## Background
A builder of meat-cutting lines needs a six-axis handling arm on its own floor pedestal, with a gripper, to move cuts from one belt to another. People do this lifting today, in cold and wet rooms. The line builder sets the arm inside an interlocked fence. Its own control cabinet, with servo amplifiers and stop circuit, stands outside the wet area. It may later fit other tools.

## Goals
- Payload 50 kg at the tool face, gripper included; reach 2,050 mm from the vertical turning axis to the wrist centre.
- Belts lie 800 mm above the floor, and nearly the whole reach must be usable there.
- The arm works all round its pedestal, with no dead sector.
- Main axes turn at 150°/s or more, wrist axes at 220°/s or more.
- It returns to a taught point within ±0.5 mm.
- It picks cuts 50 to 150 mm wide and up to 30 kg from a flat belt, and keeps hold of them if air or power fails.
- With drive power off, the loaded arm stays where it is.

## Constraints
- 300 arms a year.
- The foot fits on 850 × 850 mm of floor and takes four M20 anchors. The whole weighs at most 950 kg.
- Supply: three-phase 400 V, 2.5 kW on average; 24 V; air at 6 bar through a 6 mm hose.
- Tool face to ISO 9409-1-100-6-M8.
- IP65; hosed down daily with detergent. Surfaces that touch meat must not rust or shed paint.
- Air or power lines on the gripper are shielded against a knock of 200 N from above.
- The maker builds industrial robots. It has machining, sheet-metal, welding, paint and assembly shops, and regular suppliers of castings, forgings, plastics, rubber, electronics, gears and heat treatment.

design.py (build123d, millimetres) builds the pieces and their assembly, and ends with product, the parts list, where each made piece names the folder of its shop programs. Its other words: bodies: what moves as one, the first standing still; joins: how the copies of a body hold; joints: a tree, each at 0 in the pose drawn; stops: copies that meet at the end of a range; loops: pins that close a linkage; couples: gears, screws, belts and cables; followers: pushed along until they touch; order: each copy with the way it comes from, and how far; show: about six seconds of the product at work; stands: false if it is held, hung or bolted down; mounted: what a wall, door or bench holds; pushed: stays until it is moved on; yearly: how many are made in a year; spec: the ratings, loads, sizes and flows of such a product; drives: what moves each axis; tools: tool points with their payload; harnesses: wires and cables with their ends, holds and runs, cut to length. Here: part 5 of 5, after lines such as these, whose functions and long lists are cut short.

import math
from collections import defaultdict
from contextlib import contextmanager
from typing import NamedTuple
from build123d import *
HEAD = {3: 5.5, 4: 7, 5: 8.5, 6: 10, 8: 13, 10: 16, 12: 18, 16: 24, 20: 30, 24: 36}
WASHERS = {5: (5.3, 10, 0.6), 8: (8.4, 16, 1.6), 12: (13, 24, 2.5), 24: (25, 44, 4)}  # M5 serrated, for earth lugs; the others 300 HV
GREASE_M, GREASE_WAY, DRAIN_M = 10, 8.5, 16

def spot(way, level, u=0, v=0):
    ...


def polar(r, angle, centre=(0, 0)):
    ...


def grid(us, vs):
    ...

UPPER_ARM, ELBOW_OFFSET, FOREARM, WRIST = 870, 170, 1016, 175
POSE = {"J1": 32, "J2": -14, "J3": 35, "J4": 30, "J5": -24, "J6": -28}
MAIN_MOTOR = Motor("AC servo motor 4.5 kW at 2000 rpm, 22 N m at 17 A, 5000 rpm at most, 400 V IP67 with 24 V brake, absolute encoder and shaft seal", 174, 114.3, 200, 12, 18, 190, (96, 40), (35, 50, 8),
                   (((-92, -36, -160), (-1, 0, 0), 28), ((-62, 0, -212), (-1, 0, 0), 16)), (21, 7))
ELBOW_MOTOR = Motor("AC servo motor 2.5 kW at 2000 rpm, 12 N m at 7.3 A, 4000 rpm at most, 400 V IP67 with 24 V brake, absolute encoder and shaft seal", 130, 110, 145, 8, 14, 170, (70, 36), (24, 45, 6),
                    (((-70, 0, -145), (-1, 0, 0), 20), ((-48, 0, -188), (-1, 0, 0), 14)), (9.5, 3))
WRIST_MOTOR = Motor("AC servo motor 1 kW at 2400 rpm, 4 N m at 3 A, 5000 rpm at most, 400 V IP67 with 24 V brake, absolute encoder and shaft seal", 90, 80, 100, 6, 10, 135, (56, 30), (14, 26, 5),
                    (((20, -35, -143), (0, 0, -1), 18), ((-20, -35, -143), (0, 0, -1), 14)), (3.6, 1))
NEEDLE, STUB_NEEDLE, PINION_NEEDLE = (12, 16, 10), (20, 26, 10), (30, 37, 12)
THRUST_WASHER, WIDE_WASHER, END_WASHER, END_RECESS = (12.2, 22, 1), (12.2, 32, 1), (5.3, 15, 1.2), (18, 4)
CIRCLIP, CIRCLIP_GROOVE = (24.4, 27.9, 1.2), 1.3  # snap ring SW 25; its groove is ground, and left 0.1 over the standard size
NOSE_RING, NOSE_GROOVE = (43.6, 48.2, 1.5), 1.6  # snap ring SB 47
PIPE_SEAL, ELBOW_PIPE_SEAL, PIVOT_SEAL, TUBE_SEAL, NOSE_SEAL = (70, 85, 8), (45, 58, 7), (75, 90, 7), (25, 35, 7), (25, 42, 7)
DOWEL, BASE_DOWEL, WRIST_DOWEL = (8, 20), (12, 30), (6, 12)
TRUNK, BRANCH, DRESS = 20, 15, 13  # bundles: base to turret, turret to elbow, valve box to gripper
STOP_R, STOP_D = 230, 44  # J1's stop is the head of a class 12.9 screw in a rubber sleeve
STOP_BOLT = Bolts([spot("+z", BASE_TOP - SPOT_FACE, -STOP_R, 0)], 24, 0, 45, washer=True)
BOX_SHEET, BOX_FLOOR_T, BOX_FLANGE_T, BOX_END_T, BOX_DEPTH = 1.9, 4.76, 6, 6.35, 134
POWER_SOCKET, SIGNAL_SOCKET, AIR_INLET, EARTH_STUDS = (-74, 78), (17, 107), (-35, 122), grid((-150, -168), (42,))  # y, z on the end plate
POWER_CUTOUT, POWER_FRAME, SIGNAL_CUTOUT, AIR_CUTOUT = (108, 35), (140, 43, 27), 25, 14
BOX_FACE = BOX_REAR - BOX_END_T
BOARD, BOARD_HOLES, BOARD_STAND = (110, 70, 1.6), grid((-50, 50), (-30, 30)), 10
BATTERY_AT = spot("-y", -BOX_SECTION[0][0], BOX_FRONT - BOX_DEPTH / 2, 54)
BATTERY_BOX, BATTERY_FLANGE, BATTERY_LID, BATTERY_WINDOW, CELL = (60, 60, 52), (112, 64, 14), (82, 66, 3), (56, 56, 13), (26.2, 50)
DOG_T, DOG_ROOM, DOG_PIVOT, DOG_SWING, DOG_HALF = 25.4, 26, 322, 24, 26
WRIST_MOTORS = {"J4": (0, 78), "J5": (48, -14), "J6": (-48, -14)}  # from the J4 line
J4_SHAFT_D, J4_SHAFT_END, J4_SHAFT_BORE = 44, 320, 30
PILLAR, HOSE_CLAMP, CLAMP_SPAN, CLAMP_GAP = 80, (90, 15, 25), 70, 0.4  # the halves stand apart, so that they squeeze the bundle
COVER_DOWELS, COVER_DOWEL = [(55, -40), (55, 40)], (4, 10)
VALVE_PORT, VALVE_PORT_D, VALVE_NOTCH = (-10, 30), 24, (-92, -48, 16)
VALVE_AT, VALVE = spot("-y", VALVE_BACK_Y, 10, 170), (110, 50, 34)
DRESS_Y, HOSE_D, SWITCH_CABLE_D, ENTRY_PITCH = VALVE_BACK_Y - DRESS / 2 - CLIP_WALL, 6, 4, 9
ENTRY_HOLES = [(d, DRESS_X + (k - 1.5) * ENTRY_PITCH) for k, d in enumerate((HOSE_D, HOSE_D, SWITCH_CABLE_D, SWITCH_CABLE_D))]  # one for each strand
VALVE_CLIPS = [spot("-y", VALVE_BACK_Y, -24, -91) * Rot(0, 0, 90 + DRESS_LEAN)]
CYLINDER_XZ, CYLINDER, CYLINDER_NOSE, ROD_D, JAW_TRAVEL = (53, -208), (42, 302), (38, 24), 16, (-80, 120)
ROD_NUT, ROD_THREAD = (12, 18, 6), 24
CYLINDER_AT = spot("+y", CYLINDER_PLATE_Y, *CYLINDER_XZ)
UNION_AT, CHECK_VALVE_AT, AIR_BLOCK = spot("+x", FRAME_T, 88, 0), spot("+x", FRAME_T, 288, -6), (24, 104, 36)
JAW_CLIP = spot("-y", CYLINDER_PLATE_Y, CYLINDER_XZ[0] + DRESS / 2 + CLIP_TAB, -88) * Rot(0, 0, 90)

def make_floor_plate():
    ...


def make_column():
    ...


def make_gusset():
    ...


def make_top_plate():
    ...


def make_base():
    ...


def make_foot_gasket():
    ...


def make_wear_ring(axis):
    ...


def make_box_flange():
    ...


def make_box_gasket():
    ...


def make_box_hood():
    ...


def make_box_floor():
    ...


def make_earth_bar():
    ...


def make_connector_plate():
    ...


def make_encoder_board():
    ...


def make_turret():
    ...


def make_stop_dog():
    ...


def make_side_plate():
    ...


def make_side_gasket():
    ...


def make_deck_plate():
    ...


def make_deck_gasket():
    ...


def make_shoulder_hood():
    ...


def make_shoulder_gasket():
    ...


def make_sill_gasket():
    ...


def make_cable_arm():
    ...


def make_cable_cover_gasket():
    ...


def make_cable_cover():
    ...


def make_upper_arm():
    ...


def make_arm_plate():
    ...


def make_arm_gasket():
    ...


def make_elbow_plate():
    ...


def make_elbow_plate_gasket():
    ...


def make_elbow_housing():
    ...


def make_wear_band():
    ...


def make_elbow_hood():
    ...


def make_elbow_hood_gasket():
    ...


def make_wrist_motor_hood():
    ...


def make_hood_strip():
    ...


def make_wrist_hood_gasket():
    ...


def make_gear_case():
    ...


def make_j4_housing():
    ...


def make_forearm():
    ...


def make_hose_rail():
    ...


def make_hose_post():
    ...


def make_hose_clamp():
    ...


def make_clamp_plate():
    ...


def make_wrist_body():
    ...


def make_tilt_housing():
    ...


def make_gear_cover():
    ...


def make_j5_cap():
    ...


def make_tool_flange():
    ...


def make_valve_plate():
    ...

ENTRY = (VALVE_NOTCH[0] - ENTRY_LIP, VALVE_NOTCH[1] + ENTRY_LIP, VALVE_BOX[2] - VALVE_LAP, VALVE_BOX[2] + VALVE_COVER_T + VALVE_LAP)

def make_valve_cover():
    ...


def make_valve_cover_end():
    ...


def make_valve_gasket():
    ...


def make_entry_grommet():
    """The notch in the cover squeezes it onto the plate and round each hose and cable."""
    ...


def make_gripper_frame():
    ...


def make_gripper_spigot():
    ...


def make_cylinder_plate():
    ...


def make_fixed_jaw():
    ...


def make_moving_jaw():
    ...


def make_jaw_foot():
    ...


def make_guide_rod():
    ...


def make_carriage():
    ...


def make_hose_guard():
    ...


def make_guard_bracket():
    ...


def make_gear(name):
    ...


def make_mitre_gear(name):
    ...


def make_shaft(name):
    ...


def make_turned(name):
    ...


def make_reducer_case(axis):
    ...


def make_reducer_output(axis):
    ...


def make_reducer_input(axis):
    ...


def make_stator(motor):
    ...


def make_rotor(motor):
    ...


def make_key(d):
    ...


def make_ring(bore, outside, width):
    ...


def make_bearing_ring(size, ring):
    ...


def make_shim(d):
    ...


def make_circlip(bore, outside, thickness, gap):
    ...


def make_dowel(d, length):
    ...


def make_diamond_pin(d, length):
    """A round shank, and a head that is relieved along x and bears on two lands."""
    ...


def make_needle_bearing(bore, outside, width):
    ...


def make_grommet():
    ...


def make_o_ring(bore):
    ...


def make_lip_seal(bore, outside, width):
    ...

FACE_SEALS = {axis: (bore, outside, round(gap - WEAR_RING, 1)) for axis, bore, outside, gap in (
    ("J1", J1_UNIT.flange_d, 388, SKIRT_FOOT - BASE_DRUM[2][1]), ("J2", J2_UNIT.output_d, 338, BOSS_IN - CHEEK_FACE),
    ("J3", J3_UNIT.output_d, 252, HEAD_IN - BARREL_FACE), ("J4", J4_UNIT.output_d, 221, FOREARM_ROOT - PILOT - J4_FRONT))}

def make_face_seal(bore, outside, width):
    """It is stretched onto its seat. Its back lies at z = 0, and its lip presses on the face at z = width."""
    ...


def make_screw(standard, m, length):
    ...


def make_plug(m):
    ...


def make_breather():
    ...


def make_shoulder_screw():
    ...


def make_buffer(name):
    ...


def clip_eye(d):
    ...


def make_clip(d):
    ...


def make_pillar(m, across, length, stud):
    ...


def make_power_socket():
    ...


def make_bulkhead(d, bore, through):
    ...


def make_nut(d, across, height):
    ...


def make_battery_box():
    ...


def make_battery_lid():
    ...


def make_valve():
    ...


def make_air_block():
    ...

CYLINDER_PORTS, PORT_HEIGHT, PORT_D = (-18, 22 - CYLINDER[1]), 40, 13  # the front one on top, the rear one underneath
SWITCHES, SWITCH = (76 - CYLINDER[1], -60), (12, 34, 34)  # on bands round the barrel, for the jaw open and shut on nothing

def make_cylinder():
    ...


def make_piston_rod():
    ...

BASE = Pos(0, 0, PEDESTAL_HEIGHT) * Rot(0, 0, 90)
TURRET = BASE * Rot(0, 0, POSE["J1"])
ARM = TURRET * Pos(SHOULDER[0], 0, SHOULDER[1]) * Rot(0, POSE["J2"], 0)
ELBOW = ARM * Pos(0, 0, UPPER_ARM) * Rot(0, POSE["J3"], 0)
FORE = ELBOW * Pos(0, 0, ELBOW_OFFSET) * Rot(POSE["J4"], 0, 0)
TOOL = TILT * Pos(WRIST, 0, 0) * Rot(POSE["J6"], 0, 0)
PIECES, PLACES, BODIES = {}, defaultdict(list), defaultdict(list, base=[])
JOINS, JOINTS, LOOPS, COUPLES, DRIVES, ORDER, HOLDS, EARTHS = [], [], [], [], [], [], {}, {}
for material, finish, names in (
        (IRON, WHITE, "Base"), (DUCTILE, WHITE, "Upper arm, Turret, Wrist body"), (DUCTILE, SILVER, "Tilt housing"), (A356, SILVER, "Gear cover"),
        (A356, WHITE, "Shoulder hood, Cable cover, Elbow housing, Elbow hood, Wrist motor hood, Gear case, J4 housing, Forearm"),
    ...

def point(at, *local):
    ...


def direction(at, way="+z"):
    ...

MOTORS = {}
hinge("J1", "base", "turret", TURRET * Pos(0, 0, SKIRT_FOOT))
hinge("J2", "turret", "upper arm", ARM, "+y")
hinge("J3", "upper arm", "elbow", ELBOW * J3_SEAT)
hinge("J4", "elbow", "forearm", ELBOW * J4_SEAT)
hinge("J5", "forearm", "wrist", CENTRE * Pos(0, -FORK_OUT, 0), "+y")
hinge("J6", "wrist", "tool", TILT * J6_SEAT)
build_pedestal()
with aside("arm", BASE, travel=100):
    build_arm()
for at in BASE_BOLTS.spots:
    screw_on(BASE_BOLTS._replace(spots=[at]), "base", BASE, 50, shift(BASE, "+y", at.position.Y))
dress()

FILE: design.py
# ---- Wiring
# The cabinet holds the servo amplifiers, brake relays, fuses and the stop circuit, whose contactor cuts the 400 V and drops the brakes.
#   400 V three-phase from one amplifier an axis: J1 13 A, J2 17 A (35 A peak), J3 7.3 A, J4 to J6 3 A; power socket, arm harness, motor's power plug.
#   24 V 6 A from the brake relays: six brakes of up to 1 A, by the same way. 24 V 0.5 A from the cabinet's outputs: both valve coils and both reed switches.
#   5 V 0.6 A from the amplifiers: six encoders with their serial lines; signal socket, encoder board with its fuse, a screened triple and pair each.
#   6 V 0.6 mA from four C cells, fused on the board: keeps the encoders' counts while the 5 V is off, for a year and a half in all.
#   CELLS_OK falls when the cells are down to 4.8 V or missing, and the cabinet then asks for new ones before it is switched off.
#   Earth: connector box, base and upper arm by screws of their own on bare seats; turret and elbow through their motors; the screens through the board's posts.
#   Air at 6 bar: inlet, valve, union, check valve, cylinder. The jaw shuts with 750 N. The valve stays as it is if the 24 V fails, and the check valve holds if the air does.
ENCODER_NETS = {axis: ["+5V", "GND", "BACKUP", "SCREEN", f"{axis}_A", f"{axis}_B", "SCREEN"] for axis in POSE}
ENCODER_CABLES = ({1: "red", 2: "black", 3: "yellow", 4: "grey"}, {5: "white", 6: "green", 7: "grey"})  # pins and colours of supply and data, each with its screen last
SIGNAL_PAIRS = [("+5V_IN", "GND"), *((f"{axis}_A", f"{axis}_B") for axis in POSE), ("CELLS_OK", "SCREEN")]
SIGNAL_NETS = [net for row in zip(*SIGNAL_PAIRS) for net in row]  # the board's plug has two rows, and a pair lies across them
CORE_COLOURS = ("red", "black", "white", "green", "yellow", "grey")
MOTOR_PINS = {"M23 6": (1, 2, 6, "PE", 4, 5), "M12 power 6": (1, 2, 3, "PE", 4, 5)}  # U, V, W, earth, brake and 0 V; both are 5 + PE, whose earth contact leads
MOTOR_LEADS = {"J1": ("M23 6", "M12 8", 4, 13, 1), "J2": ("M23 6", "M12 8", 4, 17, 1), "J3": ("M12 power 6", "M8 8", 1.5, 7.3, 0.8),
               **{axis: ("M12 power 6", "M8 8", 0.75, 3, 0.5) for axis in WRIST_MOTORS}}  # plugs, mm2, amps of motor and brake
VALVE_CABLES = ((("GRIP", 2, "white"), ("RELEASE", 4, "green"), ("0V", 3, "blue"), ("SCREEN", 7, "grey")),
                (("+24V", 1, "brown"), ("JAW_OPEN", 5, "black"), ("JAW_SHUT", 6, "yellow"), ("SCREEN", 8, "grey")))  # net, pin of the valve, colour
POWER_AT, SIGNAL_AT, AIR_AT = (BASE * spot("-x", BOX_FACE, *where) for where in (POWER_SOCKET, SIGNAL_SOCKET, AIR_INLET))
VALVE_FRAME = ELBOW * VALVE_AT * Pos(0, 0, VALVE[2] / 2)


def end(copy, by, frame, at, out, **more):
    return {"on": copy, "by": by, "at": point(frame, *at), "out": direction(frame, out), **more}


def breakout(frame, at, along):
    return {"at": point(frame, *at), "along": direction(frame, along)}


def via(frame, *points):
    return [point(frame, *p) for p in points]


def tied(*run):
    return {"via": list(run), "cover": "ties"}


def hose(start, finish, colour="blue"):
    return {"kind": f"{colour} PU hose", "d": HOSE_D, "from": start, "to": finish}


def screened(start, finish, cores):
    """A thin twisted pair or triple, insulated as the motor leads beside it. Each core is a net, two pins and a colour, and the last is the screen."""
    return {"kind": f"{len(cores) - 1}xAWG26 screened twisted PTFE robot cable 600 V", "d": 2.6, "from": start, "to": finish,
            "cores": [[net, str(first), str(second), colour, 0.1] for net, first, second, colour in cores]}


def arm_harness():
    heavy, light = grid((-42, -30), range(-12, 13, 8)), grid(range(-12, 45, 7), range(-9, 10, 6))
    pins = {str(k): point(POWER_AT, u, v, -12) for k, (u, v) in enumerate(heavy + light, 1)}
    ends = {"power": end("Power socket-1", "ferrule", POWER_AT, (0, 0, -12), "-z", pins=pins), "air": end("Air inlet-1", "fitting", AIR_AT, (0, 0, -14), "-z"),
            "valve": end("Valve-1", "M12 8", VALVE_FRAME, (VALVE[0] / 2, 0, 0), "+x"), "valve air": end("Valve-1", "fitting", VALVE_FRAME, (40, -VALVE[1] / 2, 0), "-y")}
    heavy_pins, free_pins, wires, cables = iter(pins), iter(list(pins)[len(heavy):]), [], [hose("air", "valve air")]
    for axis in POSE:
        stator, at, motor = MOTORS[axis]
        *plugs, mm2, amps, brake = MOTOR_LEADS[axis]
        for name, by, (mouth, out, _) in zip(("motor", "encoder"), plugs, motor.sockets):
            ends[f"{axis} {name}"] = end(stator, by, at, mouth, "-x" if out[0] else "-z", keyed=f"label {axis}")
        ends[f"{axis} board"] = {"board": "Encoder board-1", "ref": axis, "keyed": f"label {axis}"}
        leads = [(f"{axis}_{phase}", f"{mm2} mm2 PTFE flex 600 V {colour}", amps) for phase, colour in zip("UVW", ("brown", "black", "grey"))]
        leads += [("PE", f"{mm2} mm2 PTFE flex 600 V green-yellow", 0), (f"{axis}_BRAKE", "AWG22 PTFE flex 600 V red", brake), ("0V", "AWG22 PTFE flex 600 V blue", brake)]
        wires += [[net, f"power.{next(heavy_pins if motor is MAIN_MOTOR and k < 4 else free_pins)}", f"{axis} motor.{MOTOR_PINS[plugs[0]][k]}", *size] for k, (net, *size) in enumerate(leads)]
        cables += [screened(f"{axis} board", f"{axis} encoder", [(ENCODER_NETS[axis][pin - 1], pin, pin, colour) for pin, colour in cable.items()]) for cable in ENCODER_CABLES]
    cables += [screened("power", "valve", [(net, next(free_pins), pin, colour) for net, pin, colour in cable]) for cable in VALVE_CABLES]
    ends.update({name: EARTHS[name] for name in ("arm bond", "arm earth")})
    wires.append(["PE", "arm bond.1", "arm earth.1", "1.5 mm2 PTFE flex 600 V green-yellow"])
    holds = {**{name: HOLDS[name] for name in ("base", "riser", "spine", "cable arm", "boss", "head", "shelf")}, "arm fan": breakout(ARM, (0, 135, 310), "+z"),
             "box fan": breakout(BASE, (-335, -5, 70), "+y"), "shoulder fan": breakout(TURRET, (-58, -8, 500), "-x"),
             "elbow fan": breakout(ELBOW, (-8, -58, 72), "-x"), "wrist fan": breakout(ELBOW, (-66, -64, 112), "+z"), "valve fan": breakout(ELBOW, (30, -330, 62), "+z")}
    # From the box to the first clip lies a service loop. Across J1, J2 and J3 the strands lie loose and greased, so that each twists on its own.
    # Their clips are closed with each joint at mid-travel. Along the axes they then twist 520, 750 and 510 degrees a metre, and the screened ones bear 770.
    runs = [tied("power", 110, "box fan"),
            ["air", 110, "box fan"],
            *([f"{axis} board", length, "box fan"] for axis, length in zip(POSE, (110, 135) * 3)),
            tied("box fan", 350, *via(BASE, (-325, 80, 62), (-275, 118, 55), (-228, 85, 50), (-222, 35, 52)), "base"),
            ["arm bond", 105, "base"],
            ["base", 560, *via(BASE, (-60, 0, 32), (0, 0, 95), (0, 0, 285)), "riser"],
            ["riser", 105, "shoulder fan"],
            tied("shoulder fan", 245, *via(TURRET, (-170, -25, 520), (-205, -75, 545)), "J1 motor"),
            ["shoulder fan", 275, *via(TURRET, (-140, -25, 545), (-172, -90, 585)), "J1 encoder"],
            tied("shoulder fan", 490, *via(TURRET, (-125, -25, 550), (-90, -62, 602), (-20, -82, 615), (25, -125, 625), (20, -190, 640), (-22, -212, 628)), "J2 motor"),
            ["shoulder fan", 520, *via(TURRET, (-145, -50, 495), (-155, -190, 500), (-100, -268, 530)), "J2 encoder"],
            ["shoulder fan", 92, "spine"],
            tied("spine", 460, *via(TURRET, (-105, 25, 348), (-60, 110, 340), (-22, 200, 353), (0, 252, 388)), "cable arm"),
            ["cable arm", 520, *via(TURRET, (112, 273, 528), (150, 235, 565), (150, 160, 565)), *via(ARM, (0, 120, 50)), "boss"],
            ["boss", 93, "arm fan"],
            ["arm fan", 100, "arm earth"],
            {"via": ["arm fan", 490, *via(ARM, (0, 168, 450), (0, 184, 700)), "head"], "cover": "sleeve"},
            ["head", 370, *via(ARM, (0, 189, UPPER_ARM - 32)), *via(ELBOW, (0, 150, 0), (0, 45, 0), (32, -22, -14)), "shelf"],
            ["shelf", 75, "elbow fan"],
            tied("elbow fan", 255, *via(ELBOW, (-35, -100, 72), (30, -140, 62), (76, -170, 20)), "J3 motor"),
            ["elbow fan", 330, *via(ELBOW, (-50, -100, 72), (-10, -180, 72), (60, -220, 40)), "J3 encoder"],
            tied("elbow fan", 360, *via(ELBOW, (-60, -105, 72), (-45, -190, 72), (-15, -245, 38), (VALVE_PORT[0], -290, VALVE_PORT[1])), "valve fan"),
            ["valve fan", 95, "valve air"],
            ["valve fan", 195, *via(ELBOW, (135, -315, 130)), "valve"],
            ["elbow fan", 76, "wrist fan"],
            *(["wrist fan", length, " ".join(name)] for name, length in zip(grid(WRIST_MOTORS, ("motor", "encoder")), (150, 140, 140, 180, 95, 110)))]
    return {"name": "Arm", "after": "@wrist", "ends": ends, "holds": holds, "runs": runs, "wires": wires, "cables": cables}


def box_harnesses():
    nets = list(dict.fromkeys(net for pair in SIGNAL_PAIRS for net in pair))
    pins = {str(k + 1): point(SIGNAL_AT, *polar(8, 22.5 * k), -14) for k in range(len(nets))}
    cores = [[net, str(pin), str(SIGNAL_NETS.index(net) + 1), CORE_COLOURS[(pin - 1) % len(CORE_COLOURS)], 0.6 if net in SIGNAL_PAIRS[0] else 0.1] for pin, net in enumerate(nets, 1)]
    signal = {"name": "Signal", "ends": {"socket": end("Signal socket-1", "solder", SIGNAL_AT, (0, 0, -14), "-z", pins=pins), "board": {"board": "Encoder board-1", "ref": "J7"}},
              "runs": [["socket", 220, *via(BASE, (-335, 75, 122)), "board"]],
              "cables": [{"kind": "16x0.14 screened twisted-pair cable", "d": 7.5, "from": "socket", "to": "board", "cores": cores}]}
    battery = {"name": "Battery", "ends": {"cells": end("Battery box-1", "lead", BASE * BATTERY_AT, (0, -20, -BOX_SHEET - BATTERY_BOX[2]), "-z"), "board": {"board": "Encoder board-1", "ref": "BT1"}},
               "runs": [["cells", 370, *via(BASE, (-370, -100, 28), (-370, 100, 28)), "board"]],
               "wires": [["CELLS", "cells.1", "board.1", "AWG24 red", 0.01], ["GND", "cells.2", "board.2", "AWG24 black", 0.01]]}
    earth = {"name": "Earth", "after": EARTHS["box"]["on"], "ends": {"socket": end("Power socket-1", "ferrule", POWER_AT, (-50, 0, -12), "-z"), "box": EARTHS["box"]},
             "runs": [["socket", 65, "box"]], "wires": [["PE", "socket.1", "box.1", "4 mm2 flex green-yellow"]]}
    bond = {"name": "Bond", "after": EARTHS["base earth"]["on"], "ends": {name: EARTHS[name] for name in ("base bond", "base earth")},
            "runs": [["base bond", 580, *via(BASE, (-385, -150, 120), (-330, -140, 115), (-315, -60, 110), (-260, -60, 70)), "base earth"]], "wires": [["PE", "base bond.1", "base earth.1", "4 mm2 flex green-yellow"]]}
    return [*({**harness, "after": "Battery lid-1"} for harness in (signal, battery)), earth, bond]


def gripper_harnesses():
    union, check, cylinder = (TOOL * at for at in (UNION_AT, CHECK_VALVE_AT, CYLINDER_AT))
    side, lines = AIR_BLOCK[0] / 2, {"open": 0, "shut": 1}
    ports = (end("Cylinder-1", "fitting", cylinder, (0, -PORT_HEIGHT, CYLINDER_PORTS[0]), "-y"),
             end("Cylinder-1", "fitting", cylinder, (0, PORT_HEIGHT - PORT_D / 2, CYLINDER_PORTS[1] + PORT_D / 2), "+z"))
    ends, cables, harnesses, hose_ends = {}, [], [], {}
    for name, k in lines.items():
        height = 14 + 18 * k
        ends[f"valve {name}"] = end("Valve-1", "fitting", VALVE_FRAME, (18 * k - 44, -VALVE[1] / 2, 0), "-y")
        ends[f"union {name}"] = end("Hose union-1", "fitting", union, (-side, height, 18), "-x")
        ends[f"input {name}"] = end("Valve-1", "M8 4", VALVE_FRAME, (20 * k - 5, -VALVE[1] / 2, 0), "-y", keyed=f"label {name}")
        ends[f"switch {name}"] = end("Cylinder-1", "lead", cylinder, (4 - SWITCH[2], 0, SWITCHES[k] + SWITCH[1] * (0.5 - k)), "-z" if k else "+z")
        cables += [hose(f"valve {name}", f"union {name}"),
                   {"kind": "2x0.25 robot cable", "d": SWITCH_CABLE_D, "from": f"input {name}", "to": f"switch {name}",
                    "cores": [["+24V", "1", "1", "brown", 0.02], [f"JAW_{name.upper()}", "4", "2", "black", 0.02]]}]  # pin 3, the 0 V, stays free
        harnesses.append({"name": f"Link hose {name}", "runs": [["union", 185, "valve"]], "cables": [hose("union", "valve", "red")],
                          "ends": {"union": end("Hose union-1", "fitting", union, (side, height, 10), "+x"), "valve": end("Check valve-1", "fitting", check, (-side, height, 10), "-x")}})
        hose_ends.update({f"valve {name}": end("Check valve-1", "fitting", check, (0, height, AIR_BLOCK[2]), "+z"), f"port {name}": ports[k]})
    harnesses.append({"name": "Cylinder hoses", "after": HOLDS["jaw"]["by"], "ends": hose_ends, "cables": [hose(f"valve {name}", f"port {name}") for name in lines],
                      "holds": {"jaw": HOLDS["jaw"], "guard fan": breakout(TOOL, (82, 225, 16), "-y"), "port fan": breakout(TOOL * JAW_CLIP * clip_eye(DRESS), (-20, 0, 0), "-x")},
                      "runs": [*([f"valve {name}", 85, "guard fan"] for name in lines), tied("guard fan", 355, *via(TOOL, (65, 10, -8)), "jaw"), ["jaw", 20, "port fan"],
                               ["port fan", 62, "port open"], ["port fan", 355, *via(TOOL, (86, -115, -185), (85, -210, -238)), "port shut"]]})
    holds = {**{name: HOLDS[name] for name in ("box", "post", "tool")}, "entry fan": breakout(ELBOW * VALVE_CLIPS[0] * clip_eye(DRESS), (18, 0, 0), "-x"),
             "tool fan": breakout(TOOL, (24, -20, 0), "+y"), "switch fan": breakout(TOOL, (23, -185, -150), "-z")}
    strands = {"valve open": (185, 77), "valve shut": (190, 73), "input open": (170, 71), "input shut": (175, 70)}  # lengths inside and outside the box
    for name, (_, x) in zip(strands, ENTRY_HOLES):
        holds[f"{name} entry"] = {"by": "Entry grommet-1", **breakout(ELBOW, (x, DRESS_Y, sum(ENTRY[2:]) / 2), "-z")}
    runs = [*([name, inside, f"{name} entry", outside, "entry fan"] for name, (inside, outside) in strands.items()),
            ["entry fan", 18, "box"],
            # The loop has the length for a full turn of J4 each way, and hangs lower for it
            {"via": ["box", 1580, *via(ELBOW, (18, -318, -162), (80, -335, -204), (215, -335, -231), (341, -320, -200)), *via(FORE, (470, -90, 100), (560, -35, 162)), "post"], "cover": "dark blue sleeve"},
            {"via": ["post", 1110, *via(FORE, (745, -60, 130), (760, -110, 0), (800, -60, -140), (940, -90, -110)), *via(TOOL, (0, -170, -20)), "tool"], "cover": "dark blue sleeve"},
            ["tool", 39, "tool fan"],
            *(["tool fan", 108, f"union {name}"] for name in lines),
            ["tool fan", 305, *via(TOOL, (35, 5, -35), (25, -70, -55), (23, -160, -90)), "switch fan"],
            *(["switch fan", length, f"switch {name}"] for name, length in zip(lines, (115, 85)))]
    return [{"name": "Dress pack", "after": HOLDS["box"]["by"], "ends": ends, "holds": holds, "runs": runs, "cables": cables}, *harnesses]


def supply_lines():
    """The cabinet's cables and the air hose, as far as the floor."""
    lines = (("Power cable", "Power socket-1", "heavy-duty 44", POWER_AT, POWER_FRAME[2], 600, {"kind": "ready-made screened motor cable", "d": 24, "amps": 17}),
             ("Signal cable", "Signal socket-1", "M23 19", SIGNAL_AT, 24, 620, {"kind": "ready-made screened encoder cable", "d": 11, "amps": 0.6}),
             ("Air line", "Air inlet-1", "fitting", AIR_AT, 24, 665, {"kind": "blue PU hose", "d": HOSE_D}))
    return [{"name": name, "ends": {"plug": end(socket, by, at, (0, 0, mouth), "+z", row=direction(at, "+x"), amps=40 if socket == "Power socket-1" else 8),
                                    "floor": {"by": "open", "at": [round(at.position.X, 1), -700, 40], "out": [0, 0, 1]}},
             "runs": [["plug", length, "floor"]], "cables": [{**cable, "from": "plug", "to": "floor"}]} for name, socket, by, at, mouth, length, cable in lines]


HARNESSES = [arm_harness(), *box_harnesses(), *gripper_harnesses(), *supply_lines()]


def copies(piece, shape):
    return [at * shape for at in PLACES[piece]]


if __name__ == "__main__":
    assembly = Compound(children=[
        *copies("Floor plate", make_floor_plate()),  # Floor plate
        *copies("Column", make_column()),  # Column
        *copies("Gusset", make_gusset()),  # Gusset
        *copies("Top plate", make_top_plate()),  # Top plate
        *copies("Base", make_base()),  # Base
        *copies("Cable pipe", make_turned("Cable pipe")),  # Cable pipe
        *copies("Turret", make_turret()),  # Turret
        *copies("Centre gear", make_gear("Centre gear")),  # Centre gear
        *copies("Side gasket", make_side_gasket()),  # Side gasket
        *copies("Side plate", make_side_plate()),  # Side plate
        *copies("Deck gasket", make_deck_gasket()),  # Deck gasket
        *copies("Deck plate", make_deck_plate()),  # Deck plate
        *copies("Upper arm", make_upper_arm()),  # Upper arm
        *copies("J2 pinion", make_gear("J2 pinion")),  # J2 pinion
        *copies("Cable arm", make_cable_arm()),  # Cable arm
        *copies("Elbow housing", make_elbow_housing()),  # Elbow housing
        *copies("Wear band", make_wear_band()),  # Wear band
        *copies("Elbow centre gear", make_gear("Elbow centre gear")),  # Elbow centre gear
        *copies("Elbow pipe", make_turned("Elbow pipe")),  # Elbow pipe
        *copies("J3 pinion", make_gear("J3 pinion")),  # J3 pinion
        *copies("Gear case", make_gear_case()),  # Gear case
        *copies("J4 pinion", make_gear("J4 pinion")),  # J4 pinion
        *copies("J5 pinion", make_gear("J5 pinion")),  # J5 pinion
        *copies("J6 pinion", make_gear("J6 pinion")),  # J6 pinion
        *copies("J4 housing", make_j4_housing()),  # J4 housing
        *copies("Forearm", make_forearm()),  # Forearm
        *copies("J4 gear", make_gear("J4 gear")),  # J4 gear
        *copies("J5 drive tube", make_shaft("J5 drive tube")),  # J5 drive tube
        *copies("Steady bush", make_turned("Steady bush")),  # Steady bush
        *copies("Large mitre gear", make_mitre_gear("Large mitre gear")),  # Large mitre gear
        *copies("J5 gear", make_gear("J5 gear")),  # J5 gear
        *copies("J6 drive shaft", make_shaft("J6 drive shaft")),  # J6 drive shaft
        *copies("Small mitre gear", make_mitre_gear("Small mitre gear")),  # Small mitre gear
        *copies("J6 gear", make_gear("J6 gear")),  # J6 gear
        *copies("Wrist body", make_wrist_body()),  # Wrist body
        *copies("Tilt housing", make_tilt_housing()),  # Tilt housing
        *copies("J5 input shaft", make_shaft("J5 input shaft")),  # J5 input shaft
        *copies("J5 cap", make_j5_cap()),  # J5 cap
        *copies("Pivot hub", make_turned("Pivot hub")),  # Pivot hub
        *copies("Cross shaft", make_shaft("Cross shaft")),  # Cross shaft
        *copies("Side gear", make_gear("Side gear")),  # Side gear
        *copies("Bearing sleeve", make_turned("Bearing sleeve")),  # Bearing sleeve
        *copies("Bearing spacer", make_turned("Bearing spacer")),  # Bearing spacer
        *copies("J6 input shaft", make_shaft("J6 input shaft")),  # J6 input shaft
        *copies("Gear cover", make_gear_cover()),  # Gear cover
        *copies("Idler pin", make_turned("Idler pin")),  # Idler pin
        *copies("Idler gear", make_gear("Idler gear")),  # Idler gear
        *copies("Tool flange", make_tool_flange()),  # Tool flange
        *copies("Box gasket", make_box_gasket()),  # Box gasket
        *copies("Box hood", make_box_hood()),  # Box hood
        *copies("Box floor", make_box_floor()),  # Box floor
        *copies("Box flange", make_box_flange()),  # Box flange
        *copies("Connector plate", make_connector_plate()),  # Connector plate
        *copies("Encoder board", make_encoder_board()),  # Encoder board
        *copies("J1 pinion", make_gear("J1 pinion")),  # J1 pinion
        *copies("Shoulder gasket", make_shoulder_gasket()),  # Shoulder gasket
        *copies("Shoulder hood", make_shoulder_hood()),  # Shoulder hood
        *copies("Cable cover", make_cable_cover()),  # Cable cover
        *copies("Arm gasket", make_arm_gasket()),  # Arm gasket
        *copies("Arm plate", make_arm_plate()),  # Arm plate
        *copies("Elbow plate gasket", make_elbow_plate_gasket()),  # Elbow plate gasket
        *copies("Elbow plate", make_elbow_plate()),  # Elbow plate
        *copies("Elbow hood gasket", make_elbow_hood_gasket()),  # Elbow hood gasket
        *copies("Elbow hood", make_elbow_hood()),  # Elbow hood
        *copies("Wrist hood gasket", make_wrist_hood_gasket()),  # Wrist hood gasket
        *copies("Wrist motor hood", make_wrist_motor_hood()),  # Wrist motor hood
        *copies("Hood strip", make_hood_strip()),  # Hood strip
        *copies("Valve plate", make_valve_plate()),  # Valve plate
        *copies("Hose rail", make_hose_rail()),  # Hose rail
        *copies("Hose post", make_hose_post()),  # Hose post
        *copies("Hose clamp", make_hose_clamp()),  # Hose clamp
        *copies("Clamp plate", make_clamp_plate()),  # Clamp plate
        *copies("Gripper frame", make_gripper_frame()),  # Gripper frame
        *copies("Gripper spigot", make_gripper_spigot()),  # Gripper spigot
        *copies("Cylinder plate", make_cylinder_plate()),  # Cylinder plate
        *copies("Fixed jaw", make_fixed_jaw()),  # Fixed jaw
        *copies("Hose guard", make_hose_guard()),  # Hose guard
        *copies("Guard bracket", make_guard_bracket()),  # Guard bracket
        *copies("Carriage", make_carriage()),  # Carriage
        *copies("Moving jaw", make_moving_jaw()),  # Moving jaw
        *copies("Guide rod", make_guide_rod()),  # Guide rod
        *copies("Valve cover", make_valve_cover()),  # Valve cover
        *copies("Valve cover end", make_valve_cover_end()),  # Valve cover end
        *copies("Valve gasket", make_valve_gasket()),  # Valve gasket
        *copies("Sill gasket", make_sill_gasket()),  # Sill gasket
        *copies("Foot gasket", make_foot_gasket()),  # Foot gasket
        *copies("Earth bar", make_earth_bar()),  # Earth bar
        *copies("Cable cover gasket", make_cable_cover_gasket()),  # Cable cover gasket
        *copies("J1 wear ring", make_wear_ring("J1")),  # J1 wear ring
        *copies("J2 wear ring", make_wear_ring("J2")),  # J2 wear ring
        *copies("J3 wear ring", make_wear_ring("J3")),  # J3 wear ring
        *copies("J4 wear ring", make_wear_ring("J4")),  # J4 wear ring
        *copies("Stop dog", make_stop_dog()),  # Stop dog
        *copies("Jaw foot", make_jaw_foot()),  # Jaw foot
        *copies("Hub sleeve", make_turned("Hub sleeve")),  # Hub sleeve
        *copies("Pinion quill", make_turned("Pinion quill")),  # Pinion quill
        *copies("O-ring 70x2", make_o_ring(70)),  # O-ring 70x2
        *copies("Buffer", make_buffer("Buffer")),  # Buffer
        *copies("Pipe seal", make_lip_seal(*PIPE_SEAL)),  # Pipe seal
        *copies("Grease plug", make_plug(GREASE_M)),  # Grease plug
        *copies("Drain plug", make_plug(DRAIN_M)),  # Drain plug
        *copies("J1 reducer case", make_reducer_case("J1")),  # J1 reducer case
        *copies("J1 reducer output", make_reducer_output("J1")),  # J1 reducer output
        *copies("J1 reducer input", make_reducer_input("J1")),  # J1 reducer input
        *copies("O-ring 287x2", make_o_ring(287)),  # O-ring 287x2
        *copies("J1 face seal", make_face_seal(*FACE_SEALS["J1"])),  # J1 face seal
        *copies("Rear buffer", make_buffer("Rear buffer")),  # Rear buffer
        *copies("Front buffer", make_buffer("Front buffer")),  # Front buffer
        *copies("J2 reducer case", make_reducer_case("J2")),  # J2 reducer case
        *copies("J2 reducer output", make_reducer_output("J2")),  # J2 reducer output
        *copies("J2 reducer input", make_reducer_input("J2")),  # J2 reducer input
        *copies("O-ring 281x2", make_o_ring(281)),  # O-ring 281x2
        *copies("J2 face seal", make_face_seal(*FACE_SEALS["J2"])),  # J2 face seal
        *copies("Main motor stator", make_stator(MAIN_MOTOR)),  # Main motor stator
        *copies("Main motor rotor", make_rotor(MAIN_MOTOR)),  # Main motor rotor
        *copies("O-ring 110x2", make_o_ring(110)),  # O-ring 110x2
        *copies("Dowel 8x20", make_dowel(*DOWEL)),  # Dowel 8x20
        *copies("Diamond pin 8x20", make_diamond_pin(*DOWEL)),  # Diamond pin 8x20
        *copies("Elbow pipe seal", make_lip_seal(*ELBOW_PIPE_SEAL)),  # Elbow pipe seal
        *copies("Needle bearing 30", make_needle_bearing(*PINION_NEEDLE)),  # Needle bearing 30
        *copies("J3 reducer case", make_reducer_case("J3")),  # J3 reducer case
        *copies("J3 reducer output", make_reducer_output("J3")),  # J3 reducer output
        *copies("J3 reducer input", make_reducer_input("J3")),  # J3 reducer input
        *copies("O-ring 187x2", make_o_ring(187)),  # O-ring 187x2
        *copies("J3 face seal", make_face_seal(*FACE_SEALS["J3"])),  # J3 face seal
        *copies("O-ring 45x2", make_o_ring(45)),  # O-ring 45x2
        *copies("Elbow motor stator", make_stator(ELBOW_MOTOR)),  # Elbow motor stator
        *copies("Elbow motor rotor", make_rotor(ELBOW_MOTOR)),  # Elbow motor rotor
        *copies("O-ring 106x2", make_o_ring(106)),  # O-ring 106x2
        *copies("Wrist motor stator", make_stator(WRIST_MOTOR)),  # Wrist motor stator
        *copies("Wrist motor rotor", make_rotor(WRIST_MOTOR)),  # Wrist motor rotor
        *copies("O-ring 76x2", make_o_ring(76)),  # O-ring 76x2
        *copies("J4 reducer case", make_reducer_case("J4")),  # J4 reducer case
        *copies("J4 reducer output", make_reducer_output("J4")),  # J4 reducer output
        *copies("J4 reducer input", make_reducer_input("J4")),  # J4 reducer input
        *copies("O-ring 173x2", make_o_ring(173)),  # O-ring 173x2
        *copies("J4 face seal", make_face_seal(*FACE_SEALS["J4"])),  # J4 face seal
        *copies("Bearing 6009 inner", make_bearing_ring("6009", "inner")),  # Bearing 6009 inner
        *copies("Bearing 6009 outer", make_bearing_ring("6009", "outer")),  # Bearing 6009 outer
        *copies("Key 8x7", make_key(J4_SHAFT_D)),  # Key 8x7
        *copies("Needle bearing 12", make_needle_bearing(*NEEDLE)),  # Needle bearing 12
        *copies("Bearing 6005 inner", make_bearing_ring("6005", "inner")),  # Bearing 6005 inner
        *copies("Bearing 6005 outer", make_bearing_ring("6005", "outer")),  # Bearing 6005 outer
        *copies("Bearing NU1005 inner", make_bearing_ring("NU1005", "inner")),  # Bearing NU1005 inner
        *copies("Bearing NU1005 outer", make_bearing_ring("NU1005", "outer")),  # Bearing NU1005 outer
        *copies("Key 5x5", make_key(25)),  # Key 5x5
        *copies("Key 4x4", make_key(12)),  # Key 4x4
        *copies("Thrust washer", make_ring(*THRUST_WASHER)),  # Thrust washer
        *copies("Wide thrust washer", make_ring(*WIDE_WASHER)),  # Wide thrust washer
        *copies("End washer", make_ring(*END_WASHER)),  # End washer
        *copies("Pivot seal", make_lip_seal(*PIVOT_SEAL)),  # Pivot seal
        *copies("J5 reducer case", make_reducer_case("J5")),  # J5 reducer case
        *copies("J5 reducer output", make_reducer_output("J5")),  # J5 reducer output
        *copies("J5 reducer input", make_reducer_input("J5")),  # J5 reducer input
        *copies("Bearing 6001 inner", make_bearing_ring("6001", "inner")),  # Bearing 6001 inner
        *copies("Bearing 6001 outer", make_bearing_ring("6001", "outer")),  # Bearing 6001 outer
        *copies("Bearing 6815 inner", make_bearing_ring("6815", "inner")),  # Bearing 6815 inner
        *copies("Bearing 6815 outer", make_bearing_ring("6815", "outer")),  # Bearing 6815 outer
        *copies("J6 reducer case", make_reducer_case("J6")),  # J6 reducer case
        *copies("J6 reducer output", make_reducer_output("J6")),  # J6 reducer output
        *copies("J6 reducer input", make_reducer_input("J6")),  # J6 reducer input
        *copies("O-ring 95x2", make_o_ring(95)),  # O-ring 95x2
        *copies("Dowel 4x10", make_dowel(*COVER_DOWEL)),  # Dowel 4x10
        *copies("Diamond pin 4x10", make_diamond_pin(*COVER_DOWEL)),  # Diamond pin 4x10
        *copies("Power socket", make_power_socket()),  # Power socket
        *copies("Signal socket", make_bulkhead(SIGNAL_CUTOUT, 19, False)),  # Signal socket
        *copies("Signal socket nut", make_nut(SIGNAL_CUTOUT, 30, 4)),  # Signal socket nut
        *copies("Air inlet", make_bulkhead(AIR_CUTOUT, 6, True)),  # Air inlet
        *copies("Air inlet nut", make_nut(AIR_CUTOUT, 19, 4)),  # Air inlet nut
        *copies("Board post", make_pillar(3, 5.5, BOARD_STAND, 6)),  # Board post
        *copies("Battery box", make_battery_box()),  # Battery box
        *copies("Cell", make_ring(0, *CELL)),  # Cell
        *copies("Battery lid", make_battery_lid()),  # Battery lid
        *copies("Cable clip 20", make_clip(TRUNK)),  # Cable clip 20
        *copies("Cable clip 15", make_clip(BRANCH)),  # Cable clip 15
        *copies("Grommet", make_grommet()),  # Grommet
        *copies("Valve", make_valve()),  # Valve
        *copies("Box pillar", make_pillar(6, 10, PILLAR, 6)),  # Box pillar
        *copies("Cylinder", make_cylinder()),  # Cylinder
        *copies("Piston rod", make_piston_rod()),  # Piston rod
        *copies("Cylinder nut", make_nut(CYLINDER_NOSE[0], 46, 8)),  # Cylinder nut
        *copies("Rod nut", make_nut(*ROD_NUT)),  # Rod nut
        *copies("Hose union", make_air_block()),  # Hose union
        *copies("Check valve", make_air_block()),  # Check valve
        *copies("Cable clip 13", make_clip(DRESS)),  # Cable clip 13
        *copies("Entry grommet", make_entry_grommet()),  # Entry grommet
        *copies("Breather", make_breather()),  # Breather
        *copies("Stop sleeve", make_ring(HEAD[STOP_BOLT.m] - 0.5, STOP_D, STOP_BOLT.m)),  # Stop sleeve
        *copies("Shoulder screw", make_shoulder_screw()),  # Shoulder screw
        *copies("Bearing 6811 inner", make_bearing_ring("6811", "inner")),  # Bearing 6811 inner
        *copies("Bearing 6811 outer", make_bearing_ring("6811", "outer")),  # Bearing 6811 outer
        *copies("Needle bearing 20", make_needle_bearing(*STUB_NEEDLE)),  # Needle bearing 20
        *copies("Nose seal", make_lip_seal(*NOSE_SEAL)),  # Nose seal
        *copies("Tube seal", make_lip_seal(*TUBE_SEAL)),  # Tube seal
        *copies("Circlip", make_circlip(*CIRCLIP, 3)),  # Circlip
        *copies("Nose circlip", make_circlip(*NOSE_RING, 8)),  # Nose circlip
        *copies("Shim 12", make_shim(12)),  # Shim 12
        *copies("Shim 25", make_shim(25)),  # Shim 25
        *copies("Dowel 12x30", make_dowel(*BASE_DOWEL)),  # Dowel 12x30
        *copies("Diamond pin 12x30", make_diamond_pin(*BASE_DOWEL)),  # Diamond pin 12x30
        *copies("Dowel 6x12", make_dowel(*WRIST_DOWEL)),  # Dowel 6x12
        *copies("Diamond pin 6x12", make_diamond_pin(*WRIST_DOWEL)),  # Diamond pin 6x12
        *copies("Washer M5", make_ring(*WASHERS[5])),  # Washer M5
        *copies("Washer M8", make_ring(*WASHERS[8])),  # Washer M8
        *copies("Washer M12", make_ring(*WASHERS[12])),  # Washer M12
        *copies("Washer M24", make_ring(*WASHERS[24])),  # Washer M24
        *copies("Button screw M4x10", make_screw("ISO7380", 4, 10)),  # Button screw M4x10
        *copies("Button screw M4x12", make_screw("ISO7380", 4, 12)),  # Button screw M4x12
        *copies("Button screw M5x10", make_screw("ISO7380", 5, 10)),  # Button screw M5x10
        *copies("Button screw M6x10", make_screw("ISO7380", 6, 10)),  # Button screw M6x10
        *copies("Button screw M6x12", make_screw("ISO7380", 6, 12)),  # Button screw M6x12
        *copies("Button screw M6x20", make_screw("ISO7380", 6, 20)),  # Button screw M6x20
        *copies("Cap screw M3x6", make_screw("ISO4762", 3, 6)),  # Cap screw M3x6
        *copies("Cap screw M4x10", make_screw("ISO4762", 4, 10)),  # Cap screw M4x10
        *copies("Cap screw M4x12", make_screw("ISO4762", 4, 12)),  # Cap screw M4x12
        *copies("Cap screw M4x40", make_screw("ISO4762", 4, 40)),  # Cap screw M4x40
        *copies("Cap screw M5x8", make_screw("ISO4762", 5, 8)),  # Cap screw M5x8
        *copies("Cap screw M5x10", make_screw("ISO4762", 5, 10)),  # Cap screw M5x10
        *copies("Cap screw M5x14", make_screw("ISO4762", 5, 14)),  # Cap screw M5x14
        *copies("Cap screw M5x12", make_screw("ISO4762", 5, 12)),  # Cap screw M5x12
        *copies("Cap screw M5x16", make_screw("ISO4762", 5, 16)),  # Cap screw M5x16
        *copies("Cap screw M5x18", make_screw("ISO4762", 5, 18)),  # Cap screw M5x18
        *copies("Cap screw M5x22", make_screw("ISO4762", 5, 22)),  # Cap screw M5x22
        *copies("Cap screw M5x25", make_screw("ISO4762", 5, 25)),  # Cap screw M5x25
        *copies("Cap screw M5x30", make_screw("ISO4762", 5, 30)),  # Cap screw M5x30
        *copies("Cap screw M5x45", make_screw("ISO4762", 5, 45)),  # Cap screw M5x45
        *copies("Cap screw M6x10", make_screw("ISO4762", 6, 10)),  # Cap screw M6x10
        *copies("Cap screw M6x16", make_screw("ISO4762", 6, 16)),  # Cap screw M6x16
        *copies("Cap screw M6x18", make_screw("ISO4762", 6, 18)),  # Cap screw M6x18
        *copies("Cap screw M6x20", make_screw("ISO4762", 6, 20)),  # Cap screw M6x20
        *copies("Cap screw M6x25", make_screw("ISO4762", 6, 25)),  # Cap screw M6x25
        *copies("Cap screw M6x35", make_screw("ISO4762", 6, 35)),  # Cap screw M6x35
        *copies("Cap screw M6x45", make_screw("ISO4762", 6, 45)),  # Cap screw M6x45
        *copies("Cap screw M6x65", make_screw("ISO4762", 6, 65)),  # Cap screw M6x65
        *copies("Cap screw M8x20", make_screw("ISO4762", 8, 20)),  # Cap screw M8x20
        *copies("Cap screw M8x25", make_screw("ISO4762", 8, 25)),  # Cap screw M8x25
        *copies("Cap screw M8x30", make_screw("ISO4762", 8, 30)),  # Cap screw M8x30
        *copies("Cap screw M8x35", make_screw("ISO4762", 8, 35)),  # Cap screw M8x35
        *copies("Cap screw M8x70", make_screw("ISO4762", 8, 70)),  # Cap screw M8x70
        *copies("Cap screw M10x35", make_screw("ISO4762", 10, 35)),  # Cap screw M10x35
        *copies("Cap screw M10x45", make_screw("ISO4762", 10, 45)),  # Cap screw M10x45
        *copies("Cap screw M12x35", make_screw("ISO4762", 12, 35)),  # Cap screw M12x35
        *copies("Cap screw M12x45", make_screw("ISO4762", 12, 45)),  # Cap screw M12x45
        *copies("Cap screw M12x50", make_screw("ISO4762", 12, 50)),  # Cap screw M12x50
        *copies("Cap screw M12x90", make_screw("ISO4762", 12, 90)),  # Cap screw M12x90
        *copies("Cap screw M16x50", make_screw("ISO4762", 16, 50)),  # Cap screw M16x50
        *copies("Cap screw M24x45", make_screw("ISO4762", 24, 45)),  # Cap screw M24x45
        *copies("Hexagon bolt M20x45", make_screw("ISO4017", 20, 45)),  # Hexagon bolt M20x45
    ])

product = {
    "name": "Six-axis washdown arm, 50 kg at 2050 mm",
    "yearly": 300,
    "pieces": PIECES,
    "bodies": dict(BODIES),
    "joins": JOINS,
    "joints": JOINTS,
    "loops": LOOPS,
    "couples": COUPLES,
    "stops": [*({"joint": "jaw", "at": end, "between": ["Piston rod-1", "Cylinder-1"]} for end in JAW_TRAVEL),
              *({"joint": "dog", "at": end, "between": ["Stop dog-1", "Turret-1"]} for end in (-DOG_SWING, DOG_SWING))],
    "followers": [{"joint": "dog", "between": ["Stop dog-1", "Stop sleeve-1"], "pushed": True}],
    "drives": DRIVES,
    "tools": [{"on": "Tool flange-1", "at": point(TOOL), "payload_kg": 50}],
    "harnesses": HARNESSES,
    "order": ORDER,
    "stands": False,
    "mounted": ["Floor plate-1"],  # by four M20 anchors, inside an interlocked fence
    "show": [{"move": dict(zip((*POSE, "jaw"), move)), "seconds": seconds} for *move, seconds in (
        (25, 50, -20, -30, -27, 28, -80, 1.4), (25, 50, -20, -30, -27, 28, 50, 0.5), (-20, 10, -25, -30, 18, 28, 50, 1.1),
        (-85, 45, -25, 20, -30, 75, 50, 1.3), (-85, 45, -25, 20, -30, 75, -80, 0.5), (0, 0, 0, 0, 0, 0, 0, 1.4))],
    "spec": {"grams": 800000, "volts": 400, "watts": 2500, "ip": 65, "mates": [["Tool flange-1", "PCD 100"]]},
}
